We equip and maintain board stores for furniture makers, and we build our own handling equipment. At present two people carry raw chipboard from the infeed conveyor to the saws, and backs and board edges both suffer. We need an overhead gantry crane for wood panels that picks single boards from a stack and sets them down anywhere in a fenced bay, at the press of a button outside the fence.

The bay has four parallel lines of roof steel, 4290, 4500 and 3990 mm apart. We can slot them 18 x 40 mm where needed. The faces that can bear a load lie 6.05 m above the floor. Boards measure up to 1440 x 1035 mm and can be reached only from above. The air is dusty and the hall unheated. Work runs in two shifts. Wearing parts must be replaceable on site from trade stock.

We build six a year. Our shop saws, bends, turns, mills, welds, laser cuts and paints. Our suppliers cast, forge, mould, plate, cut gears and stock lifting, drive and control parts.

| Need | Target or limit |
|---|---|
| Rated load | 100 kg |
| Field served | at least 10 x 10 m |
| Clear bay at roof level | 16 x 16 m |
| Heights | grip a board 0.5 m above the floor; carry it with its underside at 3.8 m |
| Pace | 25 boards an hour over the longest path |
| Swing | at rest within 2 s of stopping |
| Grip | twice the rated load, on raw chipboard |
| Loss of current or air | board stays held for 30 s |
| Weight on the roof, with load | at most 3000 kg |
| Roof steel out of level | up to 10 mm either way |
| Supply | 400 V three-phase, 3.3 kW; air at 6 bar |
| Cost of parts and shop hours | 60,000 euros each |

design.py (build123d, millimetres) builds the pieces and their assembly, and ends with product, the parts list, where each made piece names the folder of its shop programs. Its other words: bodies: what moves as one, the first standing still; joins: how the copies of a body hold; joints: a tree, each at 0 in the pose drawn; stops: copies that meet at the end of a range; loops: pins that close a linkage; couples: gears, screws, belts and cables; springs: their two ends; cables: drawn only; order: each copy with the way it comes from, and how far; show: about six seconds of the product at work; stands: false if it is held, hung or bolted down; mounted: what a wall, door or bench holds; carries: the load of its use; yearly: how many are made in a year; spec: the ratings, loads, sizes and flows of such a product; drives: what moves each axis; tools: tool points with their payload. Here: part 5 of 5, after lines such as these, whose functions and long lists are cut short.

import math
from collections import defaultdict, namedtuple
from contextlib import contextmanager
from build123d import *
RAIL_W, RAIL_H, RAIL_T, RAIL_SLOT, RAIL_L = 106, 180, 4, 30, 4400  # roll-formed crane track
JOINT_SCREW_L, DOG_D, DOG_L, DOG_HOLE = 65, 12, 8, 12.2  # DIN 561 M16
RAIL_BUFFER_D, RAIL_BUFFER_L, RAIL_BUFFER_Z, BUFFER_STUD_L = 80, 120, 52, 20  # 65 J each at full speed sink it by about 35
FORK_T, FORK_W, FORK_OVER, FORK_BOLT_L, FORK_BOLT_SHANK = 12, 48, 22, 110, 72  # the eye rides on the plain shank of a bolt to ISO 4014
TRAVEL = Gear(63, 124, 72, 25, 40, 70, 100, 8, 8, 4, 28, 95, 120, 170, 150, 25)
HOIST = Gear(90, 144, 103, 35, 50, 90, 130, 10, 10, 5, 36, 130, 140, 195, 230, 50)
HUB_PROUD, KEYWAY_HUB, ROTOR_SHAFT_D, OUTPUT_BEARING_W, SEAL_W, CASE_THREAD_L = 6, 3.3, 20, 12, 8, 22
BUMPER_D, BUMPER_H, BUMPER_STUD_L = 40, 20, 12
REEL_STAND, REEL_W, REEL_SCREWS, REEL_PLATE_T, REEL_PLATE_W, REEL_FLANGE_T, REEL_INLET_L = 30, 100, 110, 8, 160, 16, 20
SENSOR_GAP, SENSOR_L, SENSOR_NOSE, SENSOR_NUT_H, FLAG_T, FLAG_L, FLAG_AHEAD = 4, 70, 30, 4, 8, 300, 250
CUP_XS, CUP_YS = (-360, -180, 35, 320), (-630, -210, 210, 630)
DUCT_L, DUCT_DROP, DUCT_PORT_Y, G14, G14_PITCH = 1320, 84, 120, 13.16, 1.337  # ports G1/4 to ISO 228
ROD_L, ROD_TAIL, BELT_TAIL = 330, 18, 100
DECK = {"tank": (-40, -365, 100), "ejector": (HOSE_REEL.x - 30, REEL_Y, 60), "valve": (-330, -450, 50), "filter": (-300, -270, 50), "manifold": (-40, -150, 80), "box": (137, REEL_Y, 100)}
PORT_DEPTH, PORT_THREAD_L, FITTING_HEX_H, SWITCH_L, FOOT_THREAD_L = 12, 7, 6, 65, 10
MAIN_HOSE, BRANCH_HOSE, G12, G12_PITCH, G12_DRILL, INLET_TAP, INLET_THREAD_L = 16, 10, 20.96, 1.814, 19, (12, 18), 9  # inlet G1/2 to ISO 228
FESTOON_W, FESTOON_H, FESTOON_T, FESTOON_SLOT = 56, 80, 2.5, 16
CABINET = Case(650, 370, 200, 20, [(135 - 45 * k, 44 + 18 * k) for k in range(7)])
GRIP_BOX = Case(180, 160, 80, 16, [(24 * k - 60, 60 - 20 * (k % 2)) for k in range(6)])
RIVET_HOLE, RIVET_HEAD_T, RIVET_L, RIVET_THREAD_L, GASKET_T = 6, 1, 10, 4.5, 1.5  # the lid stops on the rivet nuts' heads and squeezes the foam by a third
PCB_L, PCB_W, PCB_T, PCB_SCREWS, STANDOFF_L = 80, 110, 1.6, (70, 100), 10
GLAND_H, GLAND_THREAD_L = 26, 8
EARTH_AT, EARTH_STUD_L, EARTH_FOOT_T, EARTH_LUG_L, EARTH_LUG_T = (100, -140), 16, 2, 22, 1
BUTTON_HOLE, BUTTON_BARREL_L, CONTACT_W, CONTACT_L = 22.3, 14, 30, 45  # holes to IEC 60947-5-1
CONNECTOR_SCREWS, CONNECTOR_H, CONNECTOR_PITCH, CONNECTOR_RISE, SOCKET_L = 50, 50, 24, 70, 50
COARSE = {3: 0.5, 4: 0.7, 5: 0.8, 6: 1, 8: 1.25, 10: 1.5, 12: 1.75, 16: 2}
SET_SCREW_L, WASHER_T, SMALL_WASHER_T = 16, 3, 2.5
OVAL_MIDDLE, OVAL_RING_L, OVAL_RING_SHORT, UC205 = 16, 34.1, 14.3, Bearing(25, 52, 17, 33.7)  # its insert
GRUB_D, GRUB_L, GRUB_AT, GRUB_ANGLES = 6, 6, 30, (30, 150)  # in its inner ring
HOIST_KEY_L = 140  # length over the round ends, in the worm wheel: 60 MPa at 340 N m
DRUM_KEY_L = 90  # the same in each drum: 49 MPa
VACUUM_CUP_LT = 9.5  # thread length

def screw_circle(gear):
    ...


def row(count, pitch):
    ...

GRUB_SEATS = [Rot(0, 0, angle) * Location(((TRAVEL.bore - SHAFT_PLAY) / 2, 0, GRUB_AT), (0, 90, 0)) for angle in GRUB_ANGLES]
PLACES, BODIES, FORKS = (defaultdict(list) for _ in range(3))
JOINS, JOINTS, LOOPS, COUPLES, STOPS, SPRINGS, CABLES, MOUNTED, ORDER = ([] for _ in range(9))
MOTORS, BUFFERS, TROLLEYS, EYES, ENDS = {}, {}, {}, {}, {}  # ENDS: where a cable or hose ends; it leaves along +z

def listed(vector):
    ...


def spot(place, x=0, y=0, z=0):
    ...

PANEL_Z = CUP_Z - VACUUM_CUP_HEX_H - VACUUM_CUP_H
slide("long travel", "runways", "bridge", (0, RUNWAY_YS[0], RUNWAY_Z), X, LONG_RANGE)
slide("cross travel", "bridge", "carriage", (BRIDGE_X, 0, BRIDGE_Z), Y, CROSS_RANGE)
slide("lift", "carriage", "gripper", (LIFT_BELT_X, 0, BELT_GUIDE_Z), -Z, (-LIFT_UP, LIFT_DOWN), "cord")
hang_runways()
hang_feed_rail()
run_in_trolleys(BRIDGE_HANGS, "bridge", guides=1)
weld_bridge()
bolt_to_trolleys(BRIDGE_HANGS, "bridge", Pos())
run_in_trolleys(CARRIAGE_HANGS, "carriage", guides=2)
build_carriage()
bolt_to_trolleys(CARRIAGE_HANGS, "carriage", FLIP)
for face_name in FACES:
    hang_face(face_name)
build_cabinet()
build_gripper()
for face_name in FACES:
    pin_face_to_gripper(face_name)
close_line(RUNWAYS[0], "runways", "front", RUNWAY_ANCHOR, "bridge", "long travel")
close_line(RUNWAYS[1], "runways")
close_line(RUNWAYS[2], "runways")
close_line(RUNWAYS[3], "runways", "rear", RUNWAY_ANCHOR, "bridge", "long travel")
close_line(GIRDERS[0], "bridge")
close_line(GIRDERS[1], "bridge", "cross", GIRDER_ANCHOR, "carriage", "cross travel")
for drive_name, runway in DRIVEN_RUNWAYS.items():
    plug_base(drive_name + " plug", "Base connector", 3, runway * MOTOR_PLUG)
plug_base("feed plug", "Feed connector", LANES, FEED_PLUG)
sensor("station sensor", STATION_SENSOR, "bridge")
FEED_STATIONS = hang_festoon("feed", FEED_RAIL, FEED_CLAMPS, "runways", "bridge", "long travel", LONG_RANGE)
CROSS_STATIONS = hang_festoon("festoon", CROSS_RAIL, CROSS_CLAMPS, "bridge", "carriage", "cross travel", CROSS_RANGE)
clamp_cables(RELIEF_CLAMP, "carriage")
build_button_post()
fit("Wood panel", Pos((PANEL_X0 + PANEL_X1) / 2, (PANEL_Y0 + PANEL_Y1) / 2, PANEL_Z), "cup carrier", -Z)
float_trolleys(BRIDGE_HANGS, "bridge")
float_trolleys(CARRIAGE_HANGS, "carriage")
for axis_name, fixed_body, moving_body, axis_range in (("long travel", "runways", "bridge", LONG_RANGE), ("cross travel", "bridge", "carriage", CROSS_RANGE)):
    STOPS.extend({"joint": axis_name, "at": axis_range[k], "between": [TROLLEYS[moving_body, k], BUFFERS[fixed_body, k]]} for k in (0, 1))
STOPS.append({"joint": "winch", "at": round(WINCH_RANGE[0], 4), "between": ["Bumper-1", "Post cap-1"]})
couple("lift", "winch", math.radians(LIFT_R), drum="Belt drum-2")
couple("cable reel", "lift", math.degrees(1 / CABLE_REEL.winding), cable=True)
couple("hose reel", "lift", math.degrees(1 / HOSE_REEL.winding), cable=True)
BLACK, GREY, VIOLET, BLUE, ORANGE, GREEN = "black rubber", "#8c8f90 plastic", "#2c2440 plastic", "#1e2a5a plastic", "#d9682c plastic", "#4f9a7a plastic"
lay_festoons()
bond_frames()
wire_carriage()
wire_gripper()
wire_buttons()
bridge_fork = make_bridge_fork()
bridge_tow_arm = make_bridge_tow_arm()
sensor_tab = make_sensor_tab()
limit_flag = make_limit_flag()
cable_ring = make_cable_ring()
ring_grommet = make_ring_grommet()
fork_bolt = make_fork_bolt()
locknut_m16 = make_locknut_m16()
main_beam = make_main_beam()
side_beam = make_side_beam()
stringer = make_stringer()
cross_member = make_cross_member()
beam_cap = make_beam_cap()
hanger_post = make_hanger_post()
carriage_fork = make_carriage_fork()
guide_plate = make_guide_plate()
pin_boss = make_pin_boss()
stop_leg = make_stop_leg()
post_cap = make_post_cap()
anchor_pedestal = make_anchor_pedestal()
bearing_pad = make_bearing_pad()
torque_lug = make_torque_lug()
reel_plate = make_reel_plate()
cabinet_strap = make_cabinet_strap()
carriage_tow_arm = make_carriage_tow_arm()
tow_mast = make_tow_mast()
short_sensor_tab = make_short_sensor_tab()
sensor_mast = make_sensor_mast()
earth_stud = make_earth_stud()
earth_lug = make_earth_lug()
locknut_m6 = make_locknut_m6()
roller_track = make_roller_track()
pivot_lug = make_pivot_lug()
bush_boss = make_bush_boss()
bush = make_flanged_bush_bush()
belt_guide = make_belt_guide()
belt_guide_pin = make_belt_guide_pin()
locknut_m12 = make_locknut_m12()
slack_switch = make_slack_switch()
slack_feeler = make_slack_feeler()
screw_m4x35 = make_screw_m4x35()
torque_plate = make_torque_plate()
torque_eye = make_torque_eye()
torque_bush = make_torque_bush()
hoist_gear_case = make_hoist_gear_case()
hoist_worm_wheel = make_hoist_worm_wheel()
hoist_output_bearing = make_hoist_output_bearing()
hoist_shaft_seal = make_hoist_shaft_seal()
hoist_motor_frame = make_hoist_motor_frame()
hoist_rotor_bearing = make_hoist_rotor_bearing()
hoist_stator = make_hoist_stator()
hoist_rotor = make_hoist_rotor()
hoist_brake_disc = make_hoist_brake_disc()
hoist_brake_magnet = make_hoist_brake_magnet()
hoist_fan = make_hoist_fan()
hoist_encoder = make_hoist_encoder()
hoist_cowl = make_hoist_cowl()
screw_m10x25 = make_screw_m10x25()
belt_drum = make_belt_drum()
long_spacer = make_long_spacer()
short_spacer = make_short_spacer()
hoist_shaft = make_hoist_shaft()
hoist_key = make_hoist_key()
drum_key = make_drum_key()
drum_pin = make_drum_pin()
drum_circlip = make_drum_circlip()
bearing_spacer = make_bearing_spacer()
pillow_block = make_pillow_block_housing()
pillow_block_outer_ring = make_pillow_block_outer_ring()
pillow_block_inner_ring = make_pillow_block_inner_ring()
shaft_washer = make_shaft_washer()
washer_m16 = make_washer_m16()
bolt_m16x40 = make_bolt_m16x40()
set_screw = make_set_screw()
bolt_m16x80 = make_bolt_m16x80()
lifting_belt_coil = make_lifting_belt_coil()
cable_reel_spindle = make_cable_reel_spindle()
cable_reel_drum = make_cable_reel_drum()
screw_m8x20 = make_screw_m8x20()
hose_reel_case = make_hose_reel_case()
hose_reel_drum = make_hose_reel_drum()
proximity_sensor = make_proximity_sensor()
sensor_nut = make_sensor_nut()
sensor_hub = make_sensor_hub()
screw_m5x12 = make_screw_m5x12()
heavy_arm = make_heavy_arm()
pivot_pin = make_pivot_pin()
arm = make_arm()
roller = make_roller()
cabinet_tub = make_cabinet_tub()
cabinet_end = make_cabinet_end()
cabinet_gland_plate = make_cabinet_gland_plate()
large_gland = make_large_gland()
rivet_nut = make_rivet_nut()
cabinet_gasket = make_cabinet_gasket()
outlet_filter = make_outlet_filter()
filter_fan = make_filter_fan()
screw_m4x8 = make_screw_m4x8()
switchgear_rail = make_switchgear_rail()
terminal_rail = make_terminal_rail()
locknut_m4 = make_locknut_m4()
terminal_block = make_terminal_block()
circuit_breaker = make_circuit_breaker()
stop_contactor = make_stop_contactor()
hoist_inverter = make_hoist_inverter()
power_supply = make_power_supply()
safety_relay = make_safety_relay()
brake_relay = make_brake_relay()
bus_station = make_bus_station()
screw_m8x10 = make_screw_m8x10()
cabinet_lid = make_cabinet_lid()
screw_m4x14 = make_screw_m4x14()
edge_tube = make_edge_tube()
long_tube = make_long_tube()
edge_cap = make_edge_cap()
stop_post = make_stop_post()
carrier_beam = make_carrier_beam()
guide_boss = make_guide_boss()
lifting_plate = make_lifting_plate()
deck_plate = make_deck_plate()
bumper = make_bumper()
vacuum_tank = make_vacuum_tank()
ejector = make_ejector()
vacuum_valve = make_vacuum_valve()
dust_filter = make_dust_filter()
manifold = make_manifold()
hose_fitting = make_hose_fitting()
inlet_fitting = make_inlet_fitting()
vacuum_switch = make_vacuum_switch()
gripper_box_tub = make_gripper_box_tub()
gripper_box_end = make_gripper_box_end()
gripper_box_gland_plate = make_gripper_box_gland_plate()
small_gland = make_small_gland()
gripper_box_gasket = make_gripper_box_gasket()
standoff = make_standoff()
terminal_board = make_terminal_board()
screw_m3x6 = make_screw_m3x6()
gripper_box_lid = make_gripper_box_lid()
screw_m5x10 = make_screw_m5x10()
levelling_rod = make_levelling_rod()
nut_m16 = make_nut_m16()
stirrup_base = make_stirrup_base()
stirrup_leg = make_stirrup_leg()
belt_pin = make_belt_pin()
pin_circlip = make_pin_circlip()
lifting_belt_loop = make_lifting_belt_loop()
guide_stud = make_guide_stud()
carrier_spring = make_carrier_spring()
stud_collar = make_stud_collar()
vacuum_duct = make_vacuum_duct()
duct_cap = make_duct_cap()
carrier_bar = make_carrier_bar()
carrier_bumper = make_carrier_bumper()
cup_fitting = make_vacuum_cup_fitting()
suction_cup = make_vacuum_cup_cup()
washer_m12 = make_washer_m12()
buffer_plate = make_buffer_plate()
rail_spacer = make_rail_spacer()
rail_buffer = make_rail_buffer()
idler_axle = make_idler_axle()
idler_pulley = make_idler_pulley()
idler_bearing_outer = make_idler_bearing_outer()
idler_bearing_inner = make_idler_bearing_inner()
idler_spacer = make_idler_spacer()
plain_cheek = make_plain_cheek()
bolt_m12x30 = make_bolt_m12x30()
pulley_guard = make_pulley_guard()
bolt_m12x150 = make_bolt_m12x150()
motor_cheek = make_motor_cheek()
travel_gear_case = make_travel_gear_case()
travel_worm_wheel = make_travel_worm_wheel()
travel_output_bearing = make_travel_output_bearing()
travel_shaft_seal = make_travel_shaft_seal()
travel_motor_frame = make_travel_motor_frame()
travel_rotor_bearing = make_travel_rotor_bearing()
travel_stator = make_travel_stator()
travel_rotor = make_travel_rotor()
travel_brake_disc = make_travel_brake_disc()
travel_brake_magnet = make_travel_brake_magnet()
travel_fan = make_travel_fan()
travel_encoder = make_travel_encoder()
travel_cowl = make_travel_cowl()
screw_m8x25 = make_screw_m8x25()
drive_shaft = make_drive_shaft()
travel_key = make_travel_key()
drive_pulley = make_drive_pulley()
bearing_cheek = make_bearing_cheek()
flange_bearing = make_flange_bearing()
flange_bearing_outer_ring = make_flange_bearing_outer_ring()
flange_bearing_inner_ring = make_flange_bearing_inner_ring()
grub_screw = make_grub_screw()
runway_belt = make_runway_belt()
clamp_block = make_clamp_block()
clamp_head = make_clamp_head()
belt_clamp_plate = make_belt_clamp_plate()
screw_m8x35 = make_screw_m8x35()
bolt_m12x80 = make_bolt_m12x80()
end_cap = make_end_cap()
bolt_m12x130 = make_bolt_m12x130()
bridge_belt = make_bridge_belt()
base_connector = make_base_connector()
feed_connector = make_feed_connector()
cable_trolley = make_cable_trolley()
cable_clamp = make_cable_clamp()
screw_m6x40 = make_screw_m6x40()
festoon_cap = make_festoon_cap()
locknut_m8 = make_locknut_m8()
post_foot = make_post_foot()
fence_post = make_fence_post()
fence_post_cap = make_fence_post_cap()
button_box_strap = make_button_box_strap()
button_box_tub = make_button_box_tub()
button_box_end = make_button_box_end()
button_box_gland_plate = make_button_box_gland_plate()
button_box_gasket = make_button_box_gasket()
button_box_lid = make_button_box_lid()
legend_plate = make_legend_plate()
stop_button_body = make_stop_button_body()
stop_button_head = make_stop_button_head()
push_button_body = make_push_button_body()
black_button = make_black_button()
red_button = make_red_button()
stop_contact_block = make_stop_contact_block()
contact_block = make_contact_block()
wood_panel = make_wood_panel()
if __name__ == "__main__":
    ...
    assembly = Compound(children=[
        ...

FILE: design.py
        *[place * bridge_fork for place in PLACES["Bridge fork"]],  # Bridge fork
        *[place * bridge_tow_arm for place in PLACES["Bridge tow arm"]],  # Bridge tow arm
        *[place * sensor_tab for place in PLACES["Sensor tab"]],  # Sensor tab
        *[place * limit_flag for place in PLACES["Limit flag"]],  # Limit flag
        *[place * cable_ring for place in PLACES["Cable ring"]],  # Cable ring
        *[place * ring_grommet for place in PLACES["Ring grommet"]],  # Ring grommet
        *[place * fork_bolt for place in PLACES["Fork bolt"]],  # Fork bolt
        *[place * locknut_m16 for place in PLACES["Locknut M16"]],  # Locknut M16
        *[place * main_beam for place in PLACES["Main beam"]],  # Main beam
        *[place * side_beam for place in PLACES["Side beam"]],  # Side beam
        *[place * stringer for place in PLACES["Stringer"]],  # Stringer
        *[place * cross_member for place in PLACES["Cross member"]],  # Cross member
        *[place * beam_cap for place in PLACES["Beam cap"]],  # Beam cap
        *[place * hanger_post for place in PLACES["Hanger post"]],  # Hanger post
        *[place * carriage_fork for place in PLACES["Carriage fork"]],  # Carriage fork
        *[place * guide_plate for place in PLACES["Guide plate"]],  # Guide plate
        *[place * pin_boss for place in PLACES["Pin boss"]],  # Pin boss
        *[place * stop_leg for place in PLACES["Stop leg"]],  # Stop leg
        *[place * post_cap for place in PLACES["Post cap"]],  # Post cap
        *[place * anchor_pedestal for place in PLACES["Anchor pedestal"]],  # Anchor pedestal
        *[place * bearing_pad for place in PLACES["Bearing pad"]],  # Bearing pad
        *[place * torque_lug for place in PLACES["Torque lug"]],  # Torque lug
        *[place * reel_plate for place in PLACES["Reel plate"]],  # Reel plate
        *[place * cabinet_strap for place in PLACES["Cabinet strap"]],  # Cabinet strap
        *[place * carriage_tow_arm for place in PLACES["Carriage tow arm"]],  # Carriage tow arm
        *[place * tow_mast for place in PLACES["Tow mast"]],  # Tow mast
        *[place * short_sensor_tab for place in PLACES["Short sensor tab"]],  # Short sensor tab
        *[place * sensor_mast for place in PLACES["Sensor mast"]],  # Sensor mast
        *[place * earth_stud for place in PLACES["Earth stud"]],  # Earth stud
        *[place * earth_lug for place in PLACES["Earth lug"]],  # Earth lug
        *[place * locknut_m6 for place in PLACES["Locknut M6"]],  # Locknut M6
        *[place * roller_track for place in PLACES["Roller track"]],  # Roller track
        *[place * pivot_lug for place in PLACES["Pivot lug"]],  # Pivot lug
        *[place * bush_boss for place in PLACES["Bush boss"]],  # Bush boss
        *[place * bush for place in PLACES["Bush"]],  # Bush
        *[place * belt_guide for place in PLACES["Belt guide"]],  # Belt guide
        *[place * belt_guide_pin for place in PLACES["Belt guide pin"]],  # Belt guide pin
        *[place * locknut_m12 for place in PLACES["Locknut M12"]],  # Locknut M12
        *[place * slack_switch for place in PLACES["Slack switch"]],  # Slack switch
        *[place * slack_feeler for place in PLACES["Slack feeler"]],  # Slack feeler
        *[place * screw_m4x35 for place in PLACES["Screw M4x35"]],  # Screw M4x35
        *[place * torque_plate for place in PLACES["Torque plate"]],  # Torque plate
        *[place * torque_eye for place in PLACES["Torque eye"]],  # Torque eye
        *[place * torque_bush for place in PLACES["Torque bush"]],  # Torque bush
        *[place * hoist_gear_case for place in PLACES["Hoist gear case"]],  # Hoist gear case
        *[place * hoist_worm_wheel for place in PLACES["Hoist worm wheel"]],  # Hoist worm wheel
        *[place * hoist_output_bearing for place in PLACES["Hoist output bearing"]],  # Hoist output bearing
        *[place * hoist_shaft_seal for place in PLACES["Hoist shaft seal"]],  # Hoist shaft seal
        *[place * hoist_motor_frame for place in PLACES["Hoist motor frame"]],  # Hoist motor frame
        *[place * hoist_rotor_bearing for place in PLACES["Hoist rotor bearing"]],  # Hoist rotor bearing
        *[place * hoist_stator for place in PLACES["Hoist stator"]],  # Hoist stator
        *[place * hoist_rotor for place in PLACES["Hoist rotor"]],  # Hoist rotor
        *[place * hoist_brake_disc for place in PLACES["Hoist brake disc"]],  # Hoist brake disc
        *[place * hoist_brake_magnet for place in PLACES["Hoist brake magnet"]],  # Hoist brake magnet
        *[place * hoist_fan for place in PLACES["Hoist fan"]],  # Hoist fan
        *[place * hoist_encoder for place in PLACES["Hoist encoder"]],  # Hoist encoder
        *[place * hoist_cowl for place in PLACES["Hoist cowl"]],  # Hoist cowl
        *[place * screw_m10x25 for place in PLACES["Screw M10x25"]],  # Screw M10x25
        *[place * belt_drum for place in PLACES["Belt drum"]],  # Belt drum
        *[place * long_spacer for place in PLACES["Long spacer"]],  # Long spacer
        *[place * short_spacer for place in PLACES["Short spacer"]],  # Short spacer
        *[place * hoist_shaft for place in PLACES["Hoist shaft"]],  # Hoist shaft
        *[place * hoist_key for place in PLACES["Hoist key"]],  # Hoist key
        *[place * drum_key for place in PLACES["Drum key"]],  # Drum key
        *[place * drum_pin for place in PLACES["Drum pin"]],  # Drum pin
        *[place * drum_circlip for place in PLACES["Drum circlip"]],  # Drum circlip
        *[place * bearing_spacer for place in PLACES["Bearing spacer"]],  # Bearing spacer
        *[place * pillow_block for place in PLACES["Pillow block"]],  # Pillow block
        *[place * pillow_block_outer_ring for place in PLACES["Pillow block outer ring"]],  # Pillow block outer ring
        *[place * pillow_block_inner_ring for place in PLACES["Pillow block inner ring"]],  # Pillow block inner ring
        *[place * shaft_washer for place in PLACES["Shaft washer"]],  # Shaft washer
        *[place * washer_m16 for place in PLACES["Washer M16"]],  # Washer M16
        *[place * bolt_m16x40 for place in PLACES["Bolt M16x40"]],  # Bolt M16x40
        *[place * set_screw for place in PLACES["Set screw"]],  # Set screw
        *[place * bolt_m16x80 for place in PLACES["Bolt M16x80"]],  # Bolt M16x80
        *[place * lifting_belt_coil for place in PLACES["Lifting belt coil"]],  # Lifting belt coil
        *[place * cable_reel_spindle for place in PLACES["Cable reel spindle"]],  # Cable reel spindle
        *[place * cable_reel_drum for place in PLACES["Cable reel drum"]],  # Cable reel drum
        *[place * screw_m8x20 for place in PLACES["Screw M8x20"]],  # Screw M8x20
        *[place * hose_reel_case for place in PLACES["Hose reel case"]],  # Hose reel case
        *[place * hose_reel_drum for place in PLACES["Hose reel drum"]],  # Hose reel drum
        *[place * proximity_sensor for place in PLACES["Proximity sensor"]],  # Proximity sensor
        *[place * sensor_nut for place in PLACES["Sensor nut"]],  # Sensor nut
        *[place * sensor_hub for place in PLACES["Sensor hub"]],  # Sensor hub
        *[place * screw_m5x12 for place in PLACES["Screw M5x12"]],  # Screw M5x12
        *[place * heavy_arm for place in PLACES["Heavy arm"]],  # Heavy arm
        *[place * pivot_pin for place in PLACES["Pivot pin"]],  # Pivot pin
        *[place * arm for place in PLACES["Arm"]],  # Arm
        *[place * roller for place in PLACES["Roller"]],  # Roller
        *[place * cabinet_tub for place in PLACES["Cabinet tub"]],  # Cabinet tub
        *[place * cabinet_end for place in PLACES["Cabinet end"]],  # Cabinet end
        *[place * cabinet_gland_plate for place in PLACES["Cabinet gland plate"]],  # Cabinet gland plate
        *[place * large_gland for place in PLACES["Large gland"]],  # Large gland
        *[place * rivet_nut for place in PLACES["Rivet nut"]],  # Rivet nut
        *[place * cabinet_gasket for place in PLACES["Cabinet gasket"]],  # Cabinet gasket
        *[place * outlet_filter for place in PLACES["Outlet filter"]],  # Outlet filter
        *[place * filter_fan for place in PLACES["Filter fan"]],  # Filter fan
        *[place * screw_m4x8 for place in PLACES["Screw M4x8"]],  # Screw M4x8
        *[place * switchgear_rail for place in PLACES["Switchgear rail"]],  # Switchgear rail
        *[place * terminal_rail for place in PLACES["Terminal rail"]],  # Terminal rail
        *[place * locknut_m4 for place in PLACES["Locknut M4"]],  # Locknut M4
        *[place * terminal_block for place in PLACES["Terminal block"]],  # Terminal block
        *[place * circuit_breaker for place in PLACES["Circuit breaker"]],  # Circuit breaker
        *[place * stop_contactor for place in PLACES["Stop contactor"]],  # Stop contactor
        *[place * hoist_inverter for place in PLACES["Hoist inverter"]],  # Hoist inverter
        *[place * power_supply for place in PLACES["Power supply"]],  # Power supply
        *[place * safety_relay for place in PLACES["Safety relay"]],  # Safety relay
        *[place * brake_relay for place in PLACES["Brake relay"]],  # Brake relay
        *[place * bus_station for place in PLACES["Bus station"]],  # Bus station
        *[place * screw_m8x10 for place in PLACES["Screw M8x10"]],  # Screw M8x10
        *[place * cabinet_lid for place in PLACES["Cabinet lid"]],  # Cabinet lid
        *[place * screw_m4x14 for place in PLACES["Screw M4x14"]],  # Screw M4x14
        *[place * edge_tube for place in PLACES["Edge tube"]],  # Edge tube
        *[place * long_tube for place in PLACES["Long tube"]],  # Long tube
        *[place * edge_cap for place in PLACES["Edge cap"]],  # Edge cap
        *[place * stop_post for place in PLACES["Stop post"]],  # Stop post
        *[place * carrier_beam for place in PLACES["Carrier beam"]],  # Carrier beam
        *[place * guide_boss for place in PLACES["Guide boss"]],  # Guide boss
        *[place * lifting_plate for place in PLACES["Lifting plate"]],  # Lifting plate
        *[place * deck_plate for place in PLACES["Deck plate"]],  # Deck plate
        *[place * bumper for place in PLACES["Bumper"]],  # Bumper
        *[place * vacuum_tank for place in PLACES["Vacuum tank"]],  # Vacuum tank
        *[place * ejector for place in PLACES["Ejector"]],  # Ejector
        *[place * vacuum_valve for place in PLACES["Vacuum valve"]],  # Vacuum valve
        *[place * dust_filter for place in PLACES["Dust filter"]],  # Dust filter
        *[place * manifold for place in PLACES["Manifold"]],  # Manifold
        *[place * hose_fitting for place in PLACES["Hose fitting"]],  # Hose fitting
        *[place * inlet_fitting for place in PLACES["Inlet fitting"]],  # Inlet fitting
        *[place * vacuum_switch for place in PLACES["Vacuum switch"]],  # Vacuum switch
        *[place * gripper_box_tub for place in PLACES["Gripper box tub"]],  # Gripper box tub
        *[place * gripper_box_end for place in PLACES["Gripper box end"]],  # Gripper box end
        *[place * gripper_box_gland_plate for place in PLACES["Gripper box gland plate"]],  # Gripper box gland plate
        *[place * small_gland for place in PLACES["Small gland"]],  # Small gland
        *[place * gripper_box_gasket for place in PLACES["Gripper box gasket"]],  # Gripper box gasket
        *[place * standoff for place in PLACES["Standoff"]],  # Standoff
        *[place * terminal_board for place in PLACES["Terminal board"]],  # Terminal board
        *[place * screw_m3x6 for place in PLACES["Screw M3x6"]],  # Screw M3x6
        *[place * gripper_box_lid for place in PLACES["Gripper box lid"]],  # Gripper box lid
        *[place * screw_m5x10 for place in PLACES["Screw M5x10"]],  # Screw M5x10
        *[place * levelling_rod for place in PLACES["Levelling rod"]],  # Levelling rod
        *[place * nut_m16 for place in PLACES["Nut M16"]],  # Nut M16
        *[place * stirrup_base for place in PLACES["Stirrup base"]],  # Stirrup base
        *[place * stirrup_leg for place in PLACES["Stirrup leg"]],  # Stirrup leg
        *[place * belt_pin for place in PLACES["Belt pin"]],  # Belt pin
        *[place * pin_circlip for place in PLACES["Pin circlip"]],  # Pin circlip
        *[place * lifting_belt_loop for place in PLACES["Lifting belt loop"]],  # Lifting belt loop
        *[place * guide_stud for place in PLACES["Guide stud"]],  # Guide stud
        *[place * carrier_spring for place in PLACES["Carrier spring"]],  # Carrier spring
        *[place * stud_collar for place in PLACES["Stud collar"]],  # Stud collar
        *[place * vacuum_duct for place in PLACES["Vacuum duct"]],  # Vacuum duct
        *[place * duct_cap for place in PLACES["Duct cap"]],  # Duct cap
        *[place * carrier_bar for place in PLACES["Carrier bar"]],  # Carrier bar
        *[place * carrier_bumper for place in PLACES["Carrier bumper"]],  # Carrier bumper
        *[place * cup_fitting for place in PLACES["Cup fitting"]],  # Cup fitting
        *[place * suction_cup for place in PLACES["Suction cup"]],  # Suction cup
        *[place * washer_m12 for place in PLACES["Washer M12"]],  # Washer M12
        *[place * buffer_plate for place in PLACES["Buffer plate"]],  # Buffer plate
        *[place * rail_spacer for place in PLACES["Rail spacer"]],  # Rail spacer
        *[place * rail_buffer for place in PLACES["Rail buffer"]],  # Rail buffer
        *[place * idler_axle for place in PLACES["Idler axle"]],  # Idler axle
        *[place * idler_pulley for place in PLACES["Idler pulley"]],  # Idler pulley
        *[place * idler_bearing_outer for place in PLACES["Idler bearing outer"]],  # Idler bearing outer
        *[place * idler_bearing_inner for place in PLACES["Idler bearing inner"]],  # Idler bearing inner
        *[place * idler_spacer for place in PLACES["Idler spacer"]],  # Idler spacer
        *[place * plain_cheek for place in PLACES["Plain cheek"]],  # Plain cheek
        *[place * bolt_m12x30 for place in PLACES["Bolt M12x30"]],  # Bolt M12x30
        *[place * pulley_guard for place in PLACES["Pulley guard"]],  # Pulley guard
        *[place * bolt_m12x150 for place in PLACES["Bolt M12x150"]],  # Bolt M12x150
        *[place * motor_cheek for place in PLACES["Motor cheek"]],  # Motor cheek
        *[place * travel_gear_case for place in PLACES["Travel gear case"]],  # Travel gear case
        *[place * travel_worm_wheel for place in PLACES["Travel worm wheel"]],  # Travel worm wheel
        *[place * travel_output_bearing for place in PLACES["Travel output bearing"]],  # Travel output bearing
        *[place * travel_shaft_seal for place in PLACES["Travel shaft seal"]],  # Travel shaft seal
        *[place * travel_motor_frame for place in PLACES["Travel motor frame"]],  # Travel motor frame
        *[place * travel_rotor_bearing for place in PLACES["Travel rotor bearing"]],  # Travel rotor bearing
        *[place * travel_stator for place in PLACES["Travel stator"]],  # Travel stator
        *[place * travel_rotor for place in PLACES["Travel rotor"]],  # Travel rotor
        *[place * travel_brake_disc for place in PLACES["Travel brake disc"]],  # Travel brake disc
        *[place * travel_brake_magnet for place in PLACES["Travel brake magnet"]],  # Travel brake magnet
        *[place * travel_fan for place in PLACES["Travel fan"]],  # Travel fan
        *[place * travel_encoder for place in PLACES["Travel encoder"]],  # Travel encoder
        *[place * travel_cowl for place in PLACES["Travel cowl"]],  # Travel cowl
        *[place * screw_m8x25 for place in PLACES["Screw M8x25"]],  # Screw M8x25
        *[place * drive_shaft for place in PLACES["Drive shaft"]],  # Drive shaft
        *[place * travel_key for place in PLACES["Travel key"]],  # Travel key
        *[place * drive_pulley for place in PLACES["Drive pulley"]],  # Drive pulley
        *[place * bearing_cheek for place in PLACES["Bearing cheek"]],  # Bearing cheek
        *[place * flange_bearing for place in PLACES["Flange bearing"]],  # Flange bearing
        *[place * flange_bearing_outer_ring for place in PLACES["Flange bearing outer ring"]],  # Flange bearing outer ring
        *[place * flange_bearing_inner_ring for place in PLACES["Flange bearing inner ring"]],  # Flange bearing inner ring
        *[place * grub_screw for place in PLACES["Grub screw"]],  # Grub screw
        *[place * runway_belt for place in PLACES["Runway belt"]],  # Runway belt
        *[place * clamp_block for place in PLACES["Clamp block"]],  # Clamp block
        *[place * clamp_head for place in PLACES["Clamp head"]],  # Clamp head
        *[place * belt_clamp_plate for place in PLACES["Belt clamp plate"]],  # Belt clamp plate
        *[place * screw_m8x35 for place in PLACES["Screw M8x35"]],  # Screw M8x35
        *[place * bolt_m12x80 for place in PLACES["Bolt M12x80"]],  # Bolt M12x80
        *[place * end_cap for place in PLACES["End cap"]],  # End cap
        *[place * bolt_m12x130 for place in PLACES["Bolt M12x130"]],  # Bolt M12x130
        *[place * bridge_belt for place in PLACES["Bridge belt"]],  # Bridge belt
        *[place * base_connector for place in PLACES["Base connector"]],  # Base connector
        *[place * feed_connector for place in PLACES["Feed connector"]],  # Feed connector
        *[place * cable_trolley for place in PLACES["Cable trolley"]],  # Cable trolley
        *[place * cable_clamp for place in PLACES["Cable clamp"]],  # Cable clamp
        *[place * screw_m6x40 for place in PLACES["Screw M6x40"]],  # Screw M6x40
        *[place * festoon_cap for place in PLACES["Festoon cap"]],  # Festoon cap
        *[place * locknut_m8 for place in PLACES["Locknut M8"]],  # Locknut M8
        *[place * post_foot for place in PLACES["Post foot"]],  # Post foot
        *[place * fence_post for place in PLACES["Fence post"]],  # Fence post
        *[place * fence_post_cap for place in PLACES["Fence post cap"]],  # Fence post cap
        *[place * button_box_strap for place in PLACES["Button box strap"]],  # Button box strap
        *[place * button_box_tub for place in PLACES["Button box tub"]],  # Button box tub
        *[place * button_box_end for place in PLACES["Button box end"]],  # Button box end
        *[place * button_box_gland_plate for place in PLACES["Button box gland plate"]],  # Button box gland plate
        *[place * button_box_gasket for place in PLACES["Button box gasket"]],  # Button box gasket
        *[place * button_box_lid for place in PLACES["Button box lid"]],  # Button box lid
        *[place * legend_plate for place in PLACES["Legend plate"]],  # Legend plate
        *[place * stop_button_body for place in PLACES["Stop button body"]],  # Stop button body
        *[place * stop_button_head for place in PLACES["Stop button head"]],  # Stop button head
        *[place * push_button_body for place in PLACES["Push button body"]],  # Push button body
        *[place * black_button for place in PLACES["Black button"]],  # Black button
        *[place * red_button for place in PLACES["Red button"]],  # Red button
        *[place * stop_contact_block for place in PLACES["Stop contact block"]],  # Stop contact block
        *[place * contact_block for place in PLACES["Contact block"]],  # Contact block
        *[place * wood_panel for place in PLACES["Wood panel"]],  # Wood panel
    ])

# ================================================================ product
STEEL, BRIGHT, ALUMINIUM = "mild steel S235", "steel C45", "aluminium 6061-T6"
YELLOW, SIGNAL, RED, FENCE, WHITE, PEBBLE, ZINC = "#efb90f paint", "#cf4a22 paint", "#a82a20 paint", "#5f7f5a paint", "#e9e9e2 paint", "#bcbeb2 paint", "zinc steel"


def made(material, finish, names):
    return {name: {"folder": name.lower().replace(" ", "_"), "material": material, "finish": finish} for name in names.split(", ")}


def bought(title, material, finish, grams, threads=(), **more):
    return {"bought": title, "material": material, "finish": finish, "grams": grams, **({"threads": list(threads)} if threads else {}), **more}


def stud(d, pitch, z0, z1):
    return [{"male": True, "d": d, "pitch": pitch, "from": [0, 0, z0], "to": [0, 0, z1]}]


def tapped(d, depth, places, pitch=None):
    return [{"male": False, "d": d, "pitch": pitch or COARSE[d], "from": [x, y, 0], "to": [x, y, depth]} for x, y in places]


def feet(d, depth, pitch):
    return tapped(d, depth, [(x, 0) for x in row(2, pitch)])


def gear_motor_parts(size, gear, title, colour, grams):
    parts = {
        "gear case": ("aluminium A380", colour),
        "worm wheel": ("phosphor bronze", "phosphor bronze"),
        "output bearing": ("bearing steel 100Cr6", "steel"),
        "shaft seal": ("rubber NBR", "black rubber"),
        "motor frame": ("aluminium A380", colour),
        "rotor bearing": ("bearing steel 100Cr6", "steel"),
        "stator": ("electrical steel M400-50A", "copper"),
        "rotor": ("case-hardening steel 16MnCr5", "steel"),
        "brake disc": ("phenolic laminate", "dark grey plastic"),
        "brake magnet": (STEEL, "blackened steel"),
        "fan": ("PP", "black plastic"),
        "encoder": (ALUMINIUM, "aluminium"),
        "cowl": ("steel DC01", colour),
    }
    holes = {"gear case": tapped(gear.screw, CASE_THREAD_L, screw_circle(gear))}
    return {f"{size} {part}": bought(title, *looks, mass, holes.get(part, ())) for (part, looks), mass in zip(parts.items(), grams)}


TRAVEL_UNIT = "worm gearbox size 63, 25:1, with motor 400 V 550 W 1400 rpm, spring brake 5 N m and absolute encoder"
HOIST_UNIT = "worm gearbox size 90, 50:1, with motor 400 V 1500 W 1400 rpm, spring brake 20 N m and absolute encoder"
PILLOW_UNIT = "pillow block UCP207, shaft 35, 47.6 high, bolts 127 apart"
FLANGE_UNIT = "two-bolt flange bearing for a 25 shaft, cast housing, sealed insert with grub screws"
SLACK_UNIT = "position switch EN 50047 with roller lever, 24 V 3 A, M12 plug"
CRANE_TRACK = f"roll-formed enclosed crane track {RAIL_W} x {RAIL_H} x {RAIL_T}, slot {RAIL_SLOT}, {RAIL_L} long, punched and painted"
FESTOON_TRACK = f"roll-formed festoon C-track {FESTOON_W} x {FESTOON_H} x {FESTOON_T}, slot {FESTOON_SLOT}, {RAIL_L} long, painted"
CUP_UNIT = "vacuum suction cup 100 mm, flat, nitrile, 265 N, on a G1/4 male fitting with sealing ring and flow valve"
CABLE_REEL_UNIT = "spring cable reel 5 m, 7 x 0.75 mm2, with slip ring 24 V 6 A"
HOSE_REEL_UNIT = "spring hose reel 5 m, 10 mm air hose, 10 bar, with swivel"
STOP_UNIT, BUTTON_UNIT = "emergency stop button 22 mm, head 40, turn to release", "push button 22 mm, flush"

LIFTING_BELT = "woven polyester lifting tape 60 x 4, working load 20 kN"

PIECES = {
    **made("structural steel S355", YELLOW, "Arm, Heavy arm"),
    **made("structural steel S355", ZINC, "Stud collar"),
    **made(STEEL, YELLOW, "Bridge tie, Bridge fork, Festoon arm, Festoon lug, Bridge tow arm, Clamp tab, Cable ring, Sensor tab, Limit flag, Lug base, Tension lug, Torque eye, Torque lug, Short sensor tab"),
    **made(STEEL, YELLOW, "Main beam, Side beam, Stringer, Cross member, Beam cap, Hanger post, Carriage fork, Stop leg, Post cap, Anchor pedestal, Bearing pad, Torque plate, Reel plate, Cabinet strap, Carriage tow arm, Tow mast, Sensor mast, Guide plate"),
    **made(STEEL, YELLOW, "Bush boss, Pin boss, Pivot lug, Roller track, Edge tube, Long tube, Edge cap, Stop post, Carrier beam, Guide boss, Lifting plate, Deck plate, Connector plate"),
    **made(STEEL, ZINC, "Hanger saddle, Joint saddle, Hanger pad, Joint pad, Idler spacer, End cap, Festoon cap, Rail spacer, Trolley plate, Trolley eye, Shaft washer, Long spacer, Short spacer, Bearing spacer, Stirrup base, Stirrup leg"),
    **made(STEEL, ZINC, "Guide eye, Trolley striker, Buffer plate, Shoe spacer"),
    **made(STEEL, "blackened steel", "Clamp block, Clamp head"),
    **made(STEEL, SIGNAL, "Motor cheek, Bearing cheek, Plain cheek, Pulley guard"),
    **made(STEEL, WHITE, "Cabinet tub, Cabinet end, Cabinet gland plate, Cabinet lid"),
    **made(STEEL, PEBBLE, "Button box tub, Button box end, Button box gland plate, Button box lid, Gripper box tub, Gripper box end, Gripper box gland plate, Gripper box lid"),
    **made(STEEL, FENCE, "Fence post, Fence post cap, Post foot, Button box strap"),
    **made(BRIGHT, "nickel", "Pivot pin, Belt guide pin, Guide stud"),
    **made(BRIGHT, ZINC, "Belt pin, Drum pin, Roller, Belt guide"),
    **made(BRIGHT, "blackened steel", "Trolley axle, Drive shaft, Idler axle, Hoist shaft"),
    **made(ALUMINIUM, "aluminium", "Belt drum, Vacuum duct, Duct cap, Carrier bar, Manifold"),
    **made("acetal (POM)", "white plastic", "Trolley wheel, Guide wheel, Belt shoe"),
    **made("spring steel", ZINC, "Carrier spring"),
    **made("FR4", "green plastic", "Terminal board"),
    **made(STEEL, YELLOW, "Tie plate, Festoon stay"),
    **gear_motor_parts("Travel", TRAVEL, TRAVEL_UNIT, SIGNAL, (3300, 2400, 110, 20, 1800, 105, 4600, 3600, 80, 1300, 50, 300, 450)),
    **gear_motor_parts("Hoist", HOIST, HOIST_UNIT, RED, (7000, 4800, 130, 25, 2600, 105, 8000, 6000, 100, 2000, 60, 300, 550)),
    **{f"{kind.capitalize()} rail": bought(f"{CRANE_TRACK}, {kind} length", "structural steel S355", YELLOW, 71200) for kind in ("end", "middle")},
    **{f"Festoon {kind} rail": bought(f"{FESTOON_TRACK}, {kind} length", STEEL, YELLOW, 20700) for kind in ("end", "middle")},
    "Joint screw": bought(f"hexagon set screw with dog point DIN 561 M16 x {JOINT_SCREW_L}, 8.8", BRIGHT, ZINC, 121, stud(16, COARSE[16], 0, DOG_L - JOINT_SCREW_L)),
    "Fork bolt": bought(f"hexagon bolt with shank ISO 4014 M16 x {FORK_BOLT_L}, 8.8", BRIGHT, ZINC, 205, stud(16, COARSE[16], -FORK_BOLT_SHANK, -FORK_BOLT_L)),
    "Ball seat": bought("spherical washer and wide cone seat DIN 6319 C 17 and G 19", "case-hardening steel 16MnCr5", "blackened steel", 86),
    "Drive pulley": bought("timing pulley T10, 60 teeth, for belt 50, flanged, bore 25 H7 with keyway", ALUMINIUM, "aluminium", 2900),
    "Idler pulley": bought("timing pulley T10, 60 teeth, for belt 50, flanged, with two seats 47 M7", ALUMINIUM, "aluminium", 2600),
    "Runway belt": bought("timing belt 50 T10, open length, steel cords, nylon-faced teeth, 4 kN", "TPU", "#c9d3de plastic", 6700, flexible=True),
    "Bridge belt": bought("timing belt 50 T10, open length, steel cords, nylon-faced teeth, 4 kN, for the bridge", "TPU", "#c9d3de plastic", 6700, flexible=True),
    "Belt clamp plate": bought("clamp plate for timing belt 50 T10", ALUMINIUM, "black paint", 360),
    "Lifting belt coil": bought(LIFTING_BELT + ", wound turns", "cloth", GREEN, 700, flexible=True),
    "Lifting belt loop": bought(LIFTING_BELT + ", end loop", "cloth", GREEN, 90, flexible=True),
    "Pillow block": bought(PILLOW_UNIT, "cast iron", "dark grey paint", 1120),
    "Pillow block outer ring": bought(PILLOW_UNIT, "bearing steel 100Cr6", "steel", 264),
    "Pillow block inner ring": bought(PILLOW_UNIT, "bearing steel 100Cr6", "steel", 216),
    "Flange bearing": bought(FLANGE_UNIT, "cast iron", "dark grey paint", 430),
    "Flange bearing outer ring": bought(FLANGE_UNIT, "bearing steel 100Cr6", "steel", 105),
    "Flange bearing inner ring": bought(FLANGE_UNIT, "bearing steel 100Cr6", "steel", 86, [{"male": False, "d": GRUB_D, "pitch": COARSE[GRUB_D], "from": listed(spot(seat, z=(UC205.split - UC205.bore) / 2)), "to": listed(seat.position)} for seat in GRUB_SEATS]),
    # folded, the worst pivot puts 55 MPa on its bush, which bears 140 while turning
    "Bush": bought("flanged composite bush 16 x 18 x 17, flange 24", "mild steel strip with sintered bronze and PTFE lining", "tin-plated steel", 8.29),
    "Torque bush": bought("rubber-metal bush 16 x 40, sleeves 36 and 30 long", "rubber NR", "black rubber", 130),
    "Drum circlip": bought("shaft circlip DIN 471 12 x 1, groove 11.5 x 1.1", "spring steel", "blackened steel", 0.5),
    "Axle circlip": bought("shaft circlip DIN 471 17 x 1, groove 16.2 x 1.1", "spring steel", "blackened steel", 0.833),
    "Pin circlip": bought("shaft circlip DIN 471 16 x 1, groove 15.2 x 1.1", "spring steel", "blackened steel", 0.756),
    "Travel key": bought("parallel key DIN6885 A 8 x 7 x 50, steel C45", BRIGHT, "steel", 21.23),
    "Hoist key": bought(f"parallel key DIN6885 A 10 x 8 x {HOIST_KEY_L}, steel C45", BRIGHT, "steel", 86),
    "Drum key": bought(f"parallel key DIN6885 A 10 x 8 x {DRUM_KEY_L}, steel C45", BRIGHT, "steel", 55),
    "Rail buffer": bought("cellular polyurethane crane buffer 80 x 120 with stud M12", "foam", "black rubber", 420, stud(12, COARSE[12], 0, -BUFFER_STUD_L)),
    "Ring grommet": bought("square rubber grommet 34 x 34, bore 30", "rubber EPDM", "black rubber", 9),
    "Bumper": bought("rubber bumper 40 x 20 with stud M8", "rubber NR", "black rubber", 45, stud(8, COARSE[8], 0, -BUMPER_STUD_L)),
    "Carrier bumper": bought("rubber bumper 30 x 12 with stud M8", "rubber NR", "black rubber", 22, stud(8, COARSE[8], 0, -BUMPER_STUD_L)),
    "Cable trolley": bought("festoon cable trolley for a rail 56 x 80, six cables to 13 mm", "PA6", "#30343c plastic", 260),
    "Cable clamp": bought("festoon end clamp, six cables to 13 mm", "PA6", "#30343c plastic", 190),
    "Cable reel spindle": bought(CABLE_REEL_UNIT, ALUMINIUM, "#9a9ea3 paint", 1800, feet(8, REEL_FLANGE_T, REEL_SCREWS)),
    "Cable reel drum": bought(CABLE_REEL_UNIT, "steel DC01", "#9a9ea3 paint", 7500),
    "Hose reel case": bought(HOSE_REEL_UNIT, "PP", "#efb90f plastic", 3600, feet(8, REEL_FLANGE_T, REEL_SCREWS)),
    "Hose reel drum": bought(HOSE_REEL_UNIT, "PP", "black plastic", 3800),
    "Cup fitting": bought(CUP_UNIT, "brass", "nickel", 25.9, stud(G14, G14_PITCH, 0, VACUUM_CUP_LT)),
    "Suction cup": bought(CUP_UNIT, "nitrile rubber", "#d8d8cc plastic", 52.79, flexible=True),
    "Hose fitting": bought("push-in fitting G1/4 for hose 10", "brass", "nickel", 29, stud(G14, G14_PITCH, 0, -PORT_THREAD_L)),
    "Inlet fitting": bought("hose coupling G1/2 with sealing ring, for vacuum hose 16 x 12", "brass", "nickel", 62, stud(G12, G12_PITCH, 0, -INLET_THREAD_L)),
    "Vacuum switch": bought("vacuum switch G1/4, 24 V PNP, M12 plug", "PBT-GF30", "black plastic", 70, stud(G14, G14_PITCH, 0, -PORT_THREAD_L)),
    "Vacuum tank": bought("vacuum tank 7 l on a foot, with check valve", ALUMINIUM, "black paint", 3600, feet(5, FOOT_THREAD_L, DECK["tank"][2])),
    "Ejector": bought("multi-stage vacuum ejector, 6 bar, 700 l/min, with air valve 24 V 4 W, open without current, and silencer", ALUMINIUM, "aluminium", 1700, feet(5, FOOT_THREAD_L, DECK["ejector"][2])),
    "Vacuum valve": bought("3/2 vacuum valve, open without current, coil 24 V 8 W", ALUMINIUM, "aluminium", 1200, feet(5, FOOT_THREAD_L, DECK["valve"][2])),
    "Dust filter": bought("vacuum dust filter, 700 l/min", "PC", "#d0d4d8 plastic", 700, feet(5, FOOT_THREAD_L, DECK["filter"][2])),
    "Wood panel": bought("chipboard panel, 18 thick", "MDF", "#e3d49c paint", 17400, prop=True),  # raw chipboard, held by vacuum alone
    "Proximity sensor": bought("inductive sensor M12 x 1, factor 1 (8 mm on steel and aluminium), 24 V PNP, with plug", "brass", "nickel", 40, stud(12, 1, SENSOR_NOSE, -SENSOR_NOSE)),
    "Sensor nut": bought("thin panel nut M12x1, hexagon 17, 4 thick, brass", "brass", "nickel", 4.7, tapped(12, SENSOR_NUT_H, [(0, 0)], 1)),
    "Slack switch": bought(SLACK_UNIT, "PBT-GF30", "#c0281e plastic", 70),
    "Slack feeler": bought(SLACK_UNIT, "PA6", "black plastic", 20),
    "Sensor hub": bought("sensor junction box 24 V with 4 keyed inputs and a trunk plug", "PBT-GF30", "black plastic", 220, feet(5, FOOT_THREAD_L, CONNECTOR_SCREWS)),
    "Rivet nut": bought("blind rivet nut M4, flat head, sheet 0.5-3, steel", ZINC, ZINC, 1.38, [{"male": False, "d": 4, "pitch": COARSE[4], "from": [0, 0, RIVET_THREAD_L - RIVET_L], "to": [0, 0, -RIVET_L]}]),
    **{f"{box} gasket": bought(f"self-adhesive closed-cell EPDM foam tape, 1.5 thick, for the {box.lower()}", "foam", "black rubber", grams) for box, grams in (("Cabinet", 6), ("Button box", 3), ("Gripper box", 2))},
    "Large gland": bought("cable gland M20 x 1.5 for cables of 6 to 12", "PA6", "#c8cacc plastic", 11, stud(CABINET.gland, 1.5, 0, -GLAND_THREAD_L)),
    "Small gland": bought("cable gland M16 x 1.5 for cables of 4 to 8", "PA6", "#c8cacc plastic", 8, stud(GRIP_BOX.gland, 1.5, 0, -GLAND_THREAD_L)),
    "Switchgear rail": bought("top-hat rail EN 60715 35 x 7.5, 430 long", "galvanised steel DX51D", ZINC, 160),
    "Terminal rail": bought("top-hat rail EN 60715 35 x 7.5, 320 long", "galvanised steel DX51D", ZINC, 120),
    "Terminal block": bought("set of 8 rail terminals 2.5 mm2, 500 V 24 A, one of them earthed to the rail", "PA6 V0", "#8c8f90 plastic", 75),
    "Filter fan": bought("cabinet filter fan 125 mm, 24 V 6 W, 55 m3/h", "PC-ABS V0", "#c8cacc plastic", 360),
    "Outlet filter": bought("cabinet outlet filter 125 mm", "PC-ABS V0", "#c8cacc plastic", 100),
    "Earth stud": bought("earthing weld stud M6 x 16 with flange", STEEL, "copper", 5, stud(6, COARSE[6], EARTH_FOOT_T, EARTH_STUD_L)),
    "Earth lug": bought("ring terminal M6 for 2.5 to 6 mm2", "copper", "nickel", 4),
    "Circuit breaker": bought("circuit breaker, 3 poles, 400 V C10 A", "PA6 V0", "white plastic", 360),
    "Stop contactor": bought("contactor, 4 poles and a mirror contact, 400 V 9 A, coil 24 V 4 W", "PA6 V0", "#8c8f90 plastic", 360),
    "Safety relay": bought("safety relay 24 V 2 W, two channels, four force-guided contacts and a feedback loop", "PA6 V0", "#f2d21a plastic", 190),
    "Hoist inverter": bought("frequency inverter 400 V 1500 W 4.1 A, with encoder input, safe torque off and braking resistor", "PC-ABS V0", "dark grey plastic", 1500),
    "Power supply": bought("rail power supply 400 V to 24 V 5 A", ALUMINIUM, "aluminium", 600),
    "Brake relay": bought("brake relay 24 V 6 A", "PA6 V0", "#d9682c plastic", 80),
    "Bus station": bought("fieldbus station 24 V, 8 inputs, 4 outputs of 0.5 A", "PC-ABS V0", "#8c8f90 plastic", 260),
    "Stop button body": bought(STOP_UNIT, "PA6", "#f2d21a plastic", 25, stud(22, 1, 0, -BUTTON_BARREL_L)),
    "Stop button head": bought(STOP_UNIT, "PA6", "#c0281e plastic", 20),
    "Push button body": bought(BUTTON_UNIT, "PA6", "chrome", 14, stud(22, 1, 0, -BUTTON_BARREL_L)),
    "Black button": bought(BUTTON_UNIT, "PA6", "black plastic", 5),
    "Red button": bought(BUTTON_UNIT, "PA6", "#c0281e plastic", 5),
    "Legend plate": bought("blank legend plate for a 22 mm button", "ABS", "white plastic", 3),
    "Stop contact block": bought("contact block with fixing ring M22, two positively opened NC contacts, 24 V 3 A", "PA6 V0", "black plastic", 35, tapped(22, BUTTON_BARREL_L, [(0, 0)], 1)),
    "Contact block": bought("contact block with fixing ring M22, one NO and one NC contact, 24 V 3 A", "PA6 V0", "black plastic", 35, tapped(22, BUTTON_BARREL_L, [(0, 0)], 1)),
    "Base connector": bought("base connector with 3 keyed sockets, 400 V 16 A", "aluminium A380", "#8c8f90 paint", 420, feet(5, FOOT_THREAD_L, CONNECTOR_SCREWS)),
    "Feed connector": bought("base connector with 5 keyed sockets, 400 V 16 A, and an air coupling", "aluminium A380", "#8c8f90 paint", 800, feet(5, FOOT_THREAD_L, CONNECTOR_SCREWS)),
    **{f"{name} bearing {ring}": {"bought": f"BEARING {number}"} for name, number in (("Wheel", 6203), ("Idler", 6204)) for ring in ("inner", "outer")},
    **{name: {"bought": f"{standard} {name.split()[1]}"} for kind, standard in (("Bolt", "ISO4017"), ("Screw", "ISO4762"), ("Nut", "ISO4032"), ("Jamnut", "ISO4035"), ("Locknut", "ISO10511"), ("Washer", "ISO7089")) for name in PLACES if name.startswith(kind + " M")},
    "Set screw": {"bought": f"ISO4026 M8x{SET_SCREW_L}"},
    "Grub screw": {"bought": f"ISO4026 M{GRUB_D}x{GRUB_L}"},
    "Levelling rod": {"bought": f"ROD M16x{ROD_L}"},
    "Standoff": {"bought": f"STANDOFF M3x{STANDOFF_L}"},
}

product = {
    "name": "Overhead scissor-lift gantry crane for wood panels, 100 kg",
    "yearly": 6,
    "pieces": PIECES,
    "bodies": dict(BODIES),
    "joins": JOINS,
    "joints": JOINTS,
    "loops": LOOPS,
    "couples": COUPLES,
    "stops": STOPS,
    "springs": SPRINGS,
    # Travel: 550 W at 1400 rpm is 3.75 N m; 25:1 at 77 % gives 72 N m, or 755 N and 560 mm/s at the pulley.
    # The inverters ramp at 0.5 m/s2, which lasts one swing of the tower and so leaves it still.
    # Lift: 1500 W is 10.2 N m; 50:1 at 72 % gives 368 N m, of which the gearbox is rated for 340: 3470 N on full drums, and 223 mm/s as drawn.
    "drives": [
        {"joint": "long travel", "by": MOTORS["front"], "rated": 1510, "peak": 2260, "speed": 560, "brake": True},
        {"joint": "cross travel", "by": MOTORS["cross"], "rated": 755, "peak": 1130, "speed": 560, "brake": True},
        {"joint": "winch", "by": MOTORS["hoist"], "rated": 340, "peak": 510, "speed": 168, "brake": True},
    ],
    "tools": [{"on": "Vacuum duct-3", "at": listed((0, 0, PANEL_Z)), "payload_kg": 100}],
    # Supply, from the floor cabinet (isolator, safety relay, controller, travel inverters), which is left out:
    #   400 V three-phase, 10 A: feed connector, both festoons, cabinet terminals, circuit breaker, two stop contactors in series, hoist inverter (4.1 A, 6.2 A peak).
    #   24 V, 5 A: power supply in the cabinet, to safety relay, bus station, brake, filter fan, sensors, and by the cable reel to the terminal board (fuse 2 A).
    #   Earth: a core of each power cable; in the cabinet to the terminal rail, tub, lid, inverter and power supply; from each motor to its frame.
    #   Air, 6 bar: feed connector, both festoons, hose reel, ejector; vacuum through tank, valve, filter and manifold to the ducts and cups.
    #     Without current the ejector sucks and the valve is open, so only a live signal lets the panel go; a flow valve shuts each uncovered cup.
    # Front and rear travel motors (1.6 A, 2.4 A peak), their brakes (24 V 1 A) and encoders: floor inverters, by a base connector each.
    # Cross travel motor, brake and encoder, and the station sensor: floor inverter and controller, by the feed connector and the long festoon.
    # Hoist motor (3.6 A, 5.4 A peak) and encoder: hoist inverter. Hoist brake (24 V 1.3 A): both stop contactors and the brake relay in series, in the motor's cable. Fans sit on the rotors.
    # Top and bottom sensors and both slack-belt switches: sensor hub, hoist inverter, whose torque limit is the load limiter. Limit sensor: bus station.
    # Ejector, vacuum valve, vacuum switch and both contact sensors: terminal board, reel cable, bus station.
    # Stop and push buttons: base connector to the floor's safety relay. By two channels in the bus cable it drops the carriage's safety relay, which at once
    #   takes the hoist's torque off and opens both contactors, so the brake closes; a welded contactor bars the reset by its mirror contact.
    #   The travel drives ramp down in step for 0.6 s, and then lose torque and brake.
    # The floor's relay also locks the gates of the plant's fence until the load is down, which keeps people from the scissors and from under the load.
    "cables": CABLES,
    "order": ORDER,
    "show": [
        {"move": {"winch": -720}, "seconds": 1},
        {"move": {"long travel": 2400, "cross travel": 5700}, "seconds": 2},
        {"move": {"winch": -360}, "seconds": 0.7},
    ],
    "carries": [{"on": [f"Vacuum duct-{k + 1}" for k in range(len(CUP_XS))], "newtons": 1000}],
    "spec": {
        "grams": 2500000,
        "volts": 400,
        "watts": 3300,
        "flows": [{"of": "air", "bar": 0.6, "in": listed(spot(ENDS["manifold"][0], z=-FITTING_HEX_H)), "out": listed(spot(ENDS["manifold"][-1], z=-FITTING_HEX_H)), "bore": 6}],
    },
    "stands": False,
    "mounted": MOUNTED,
}
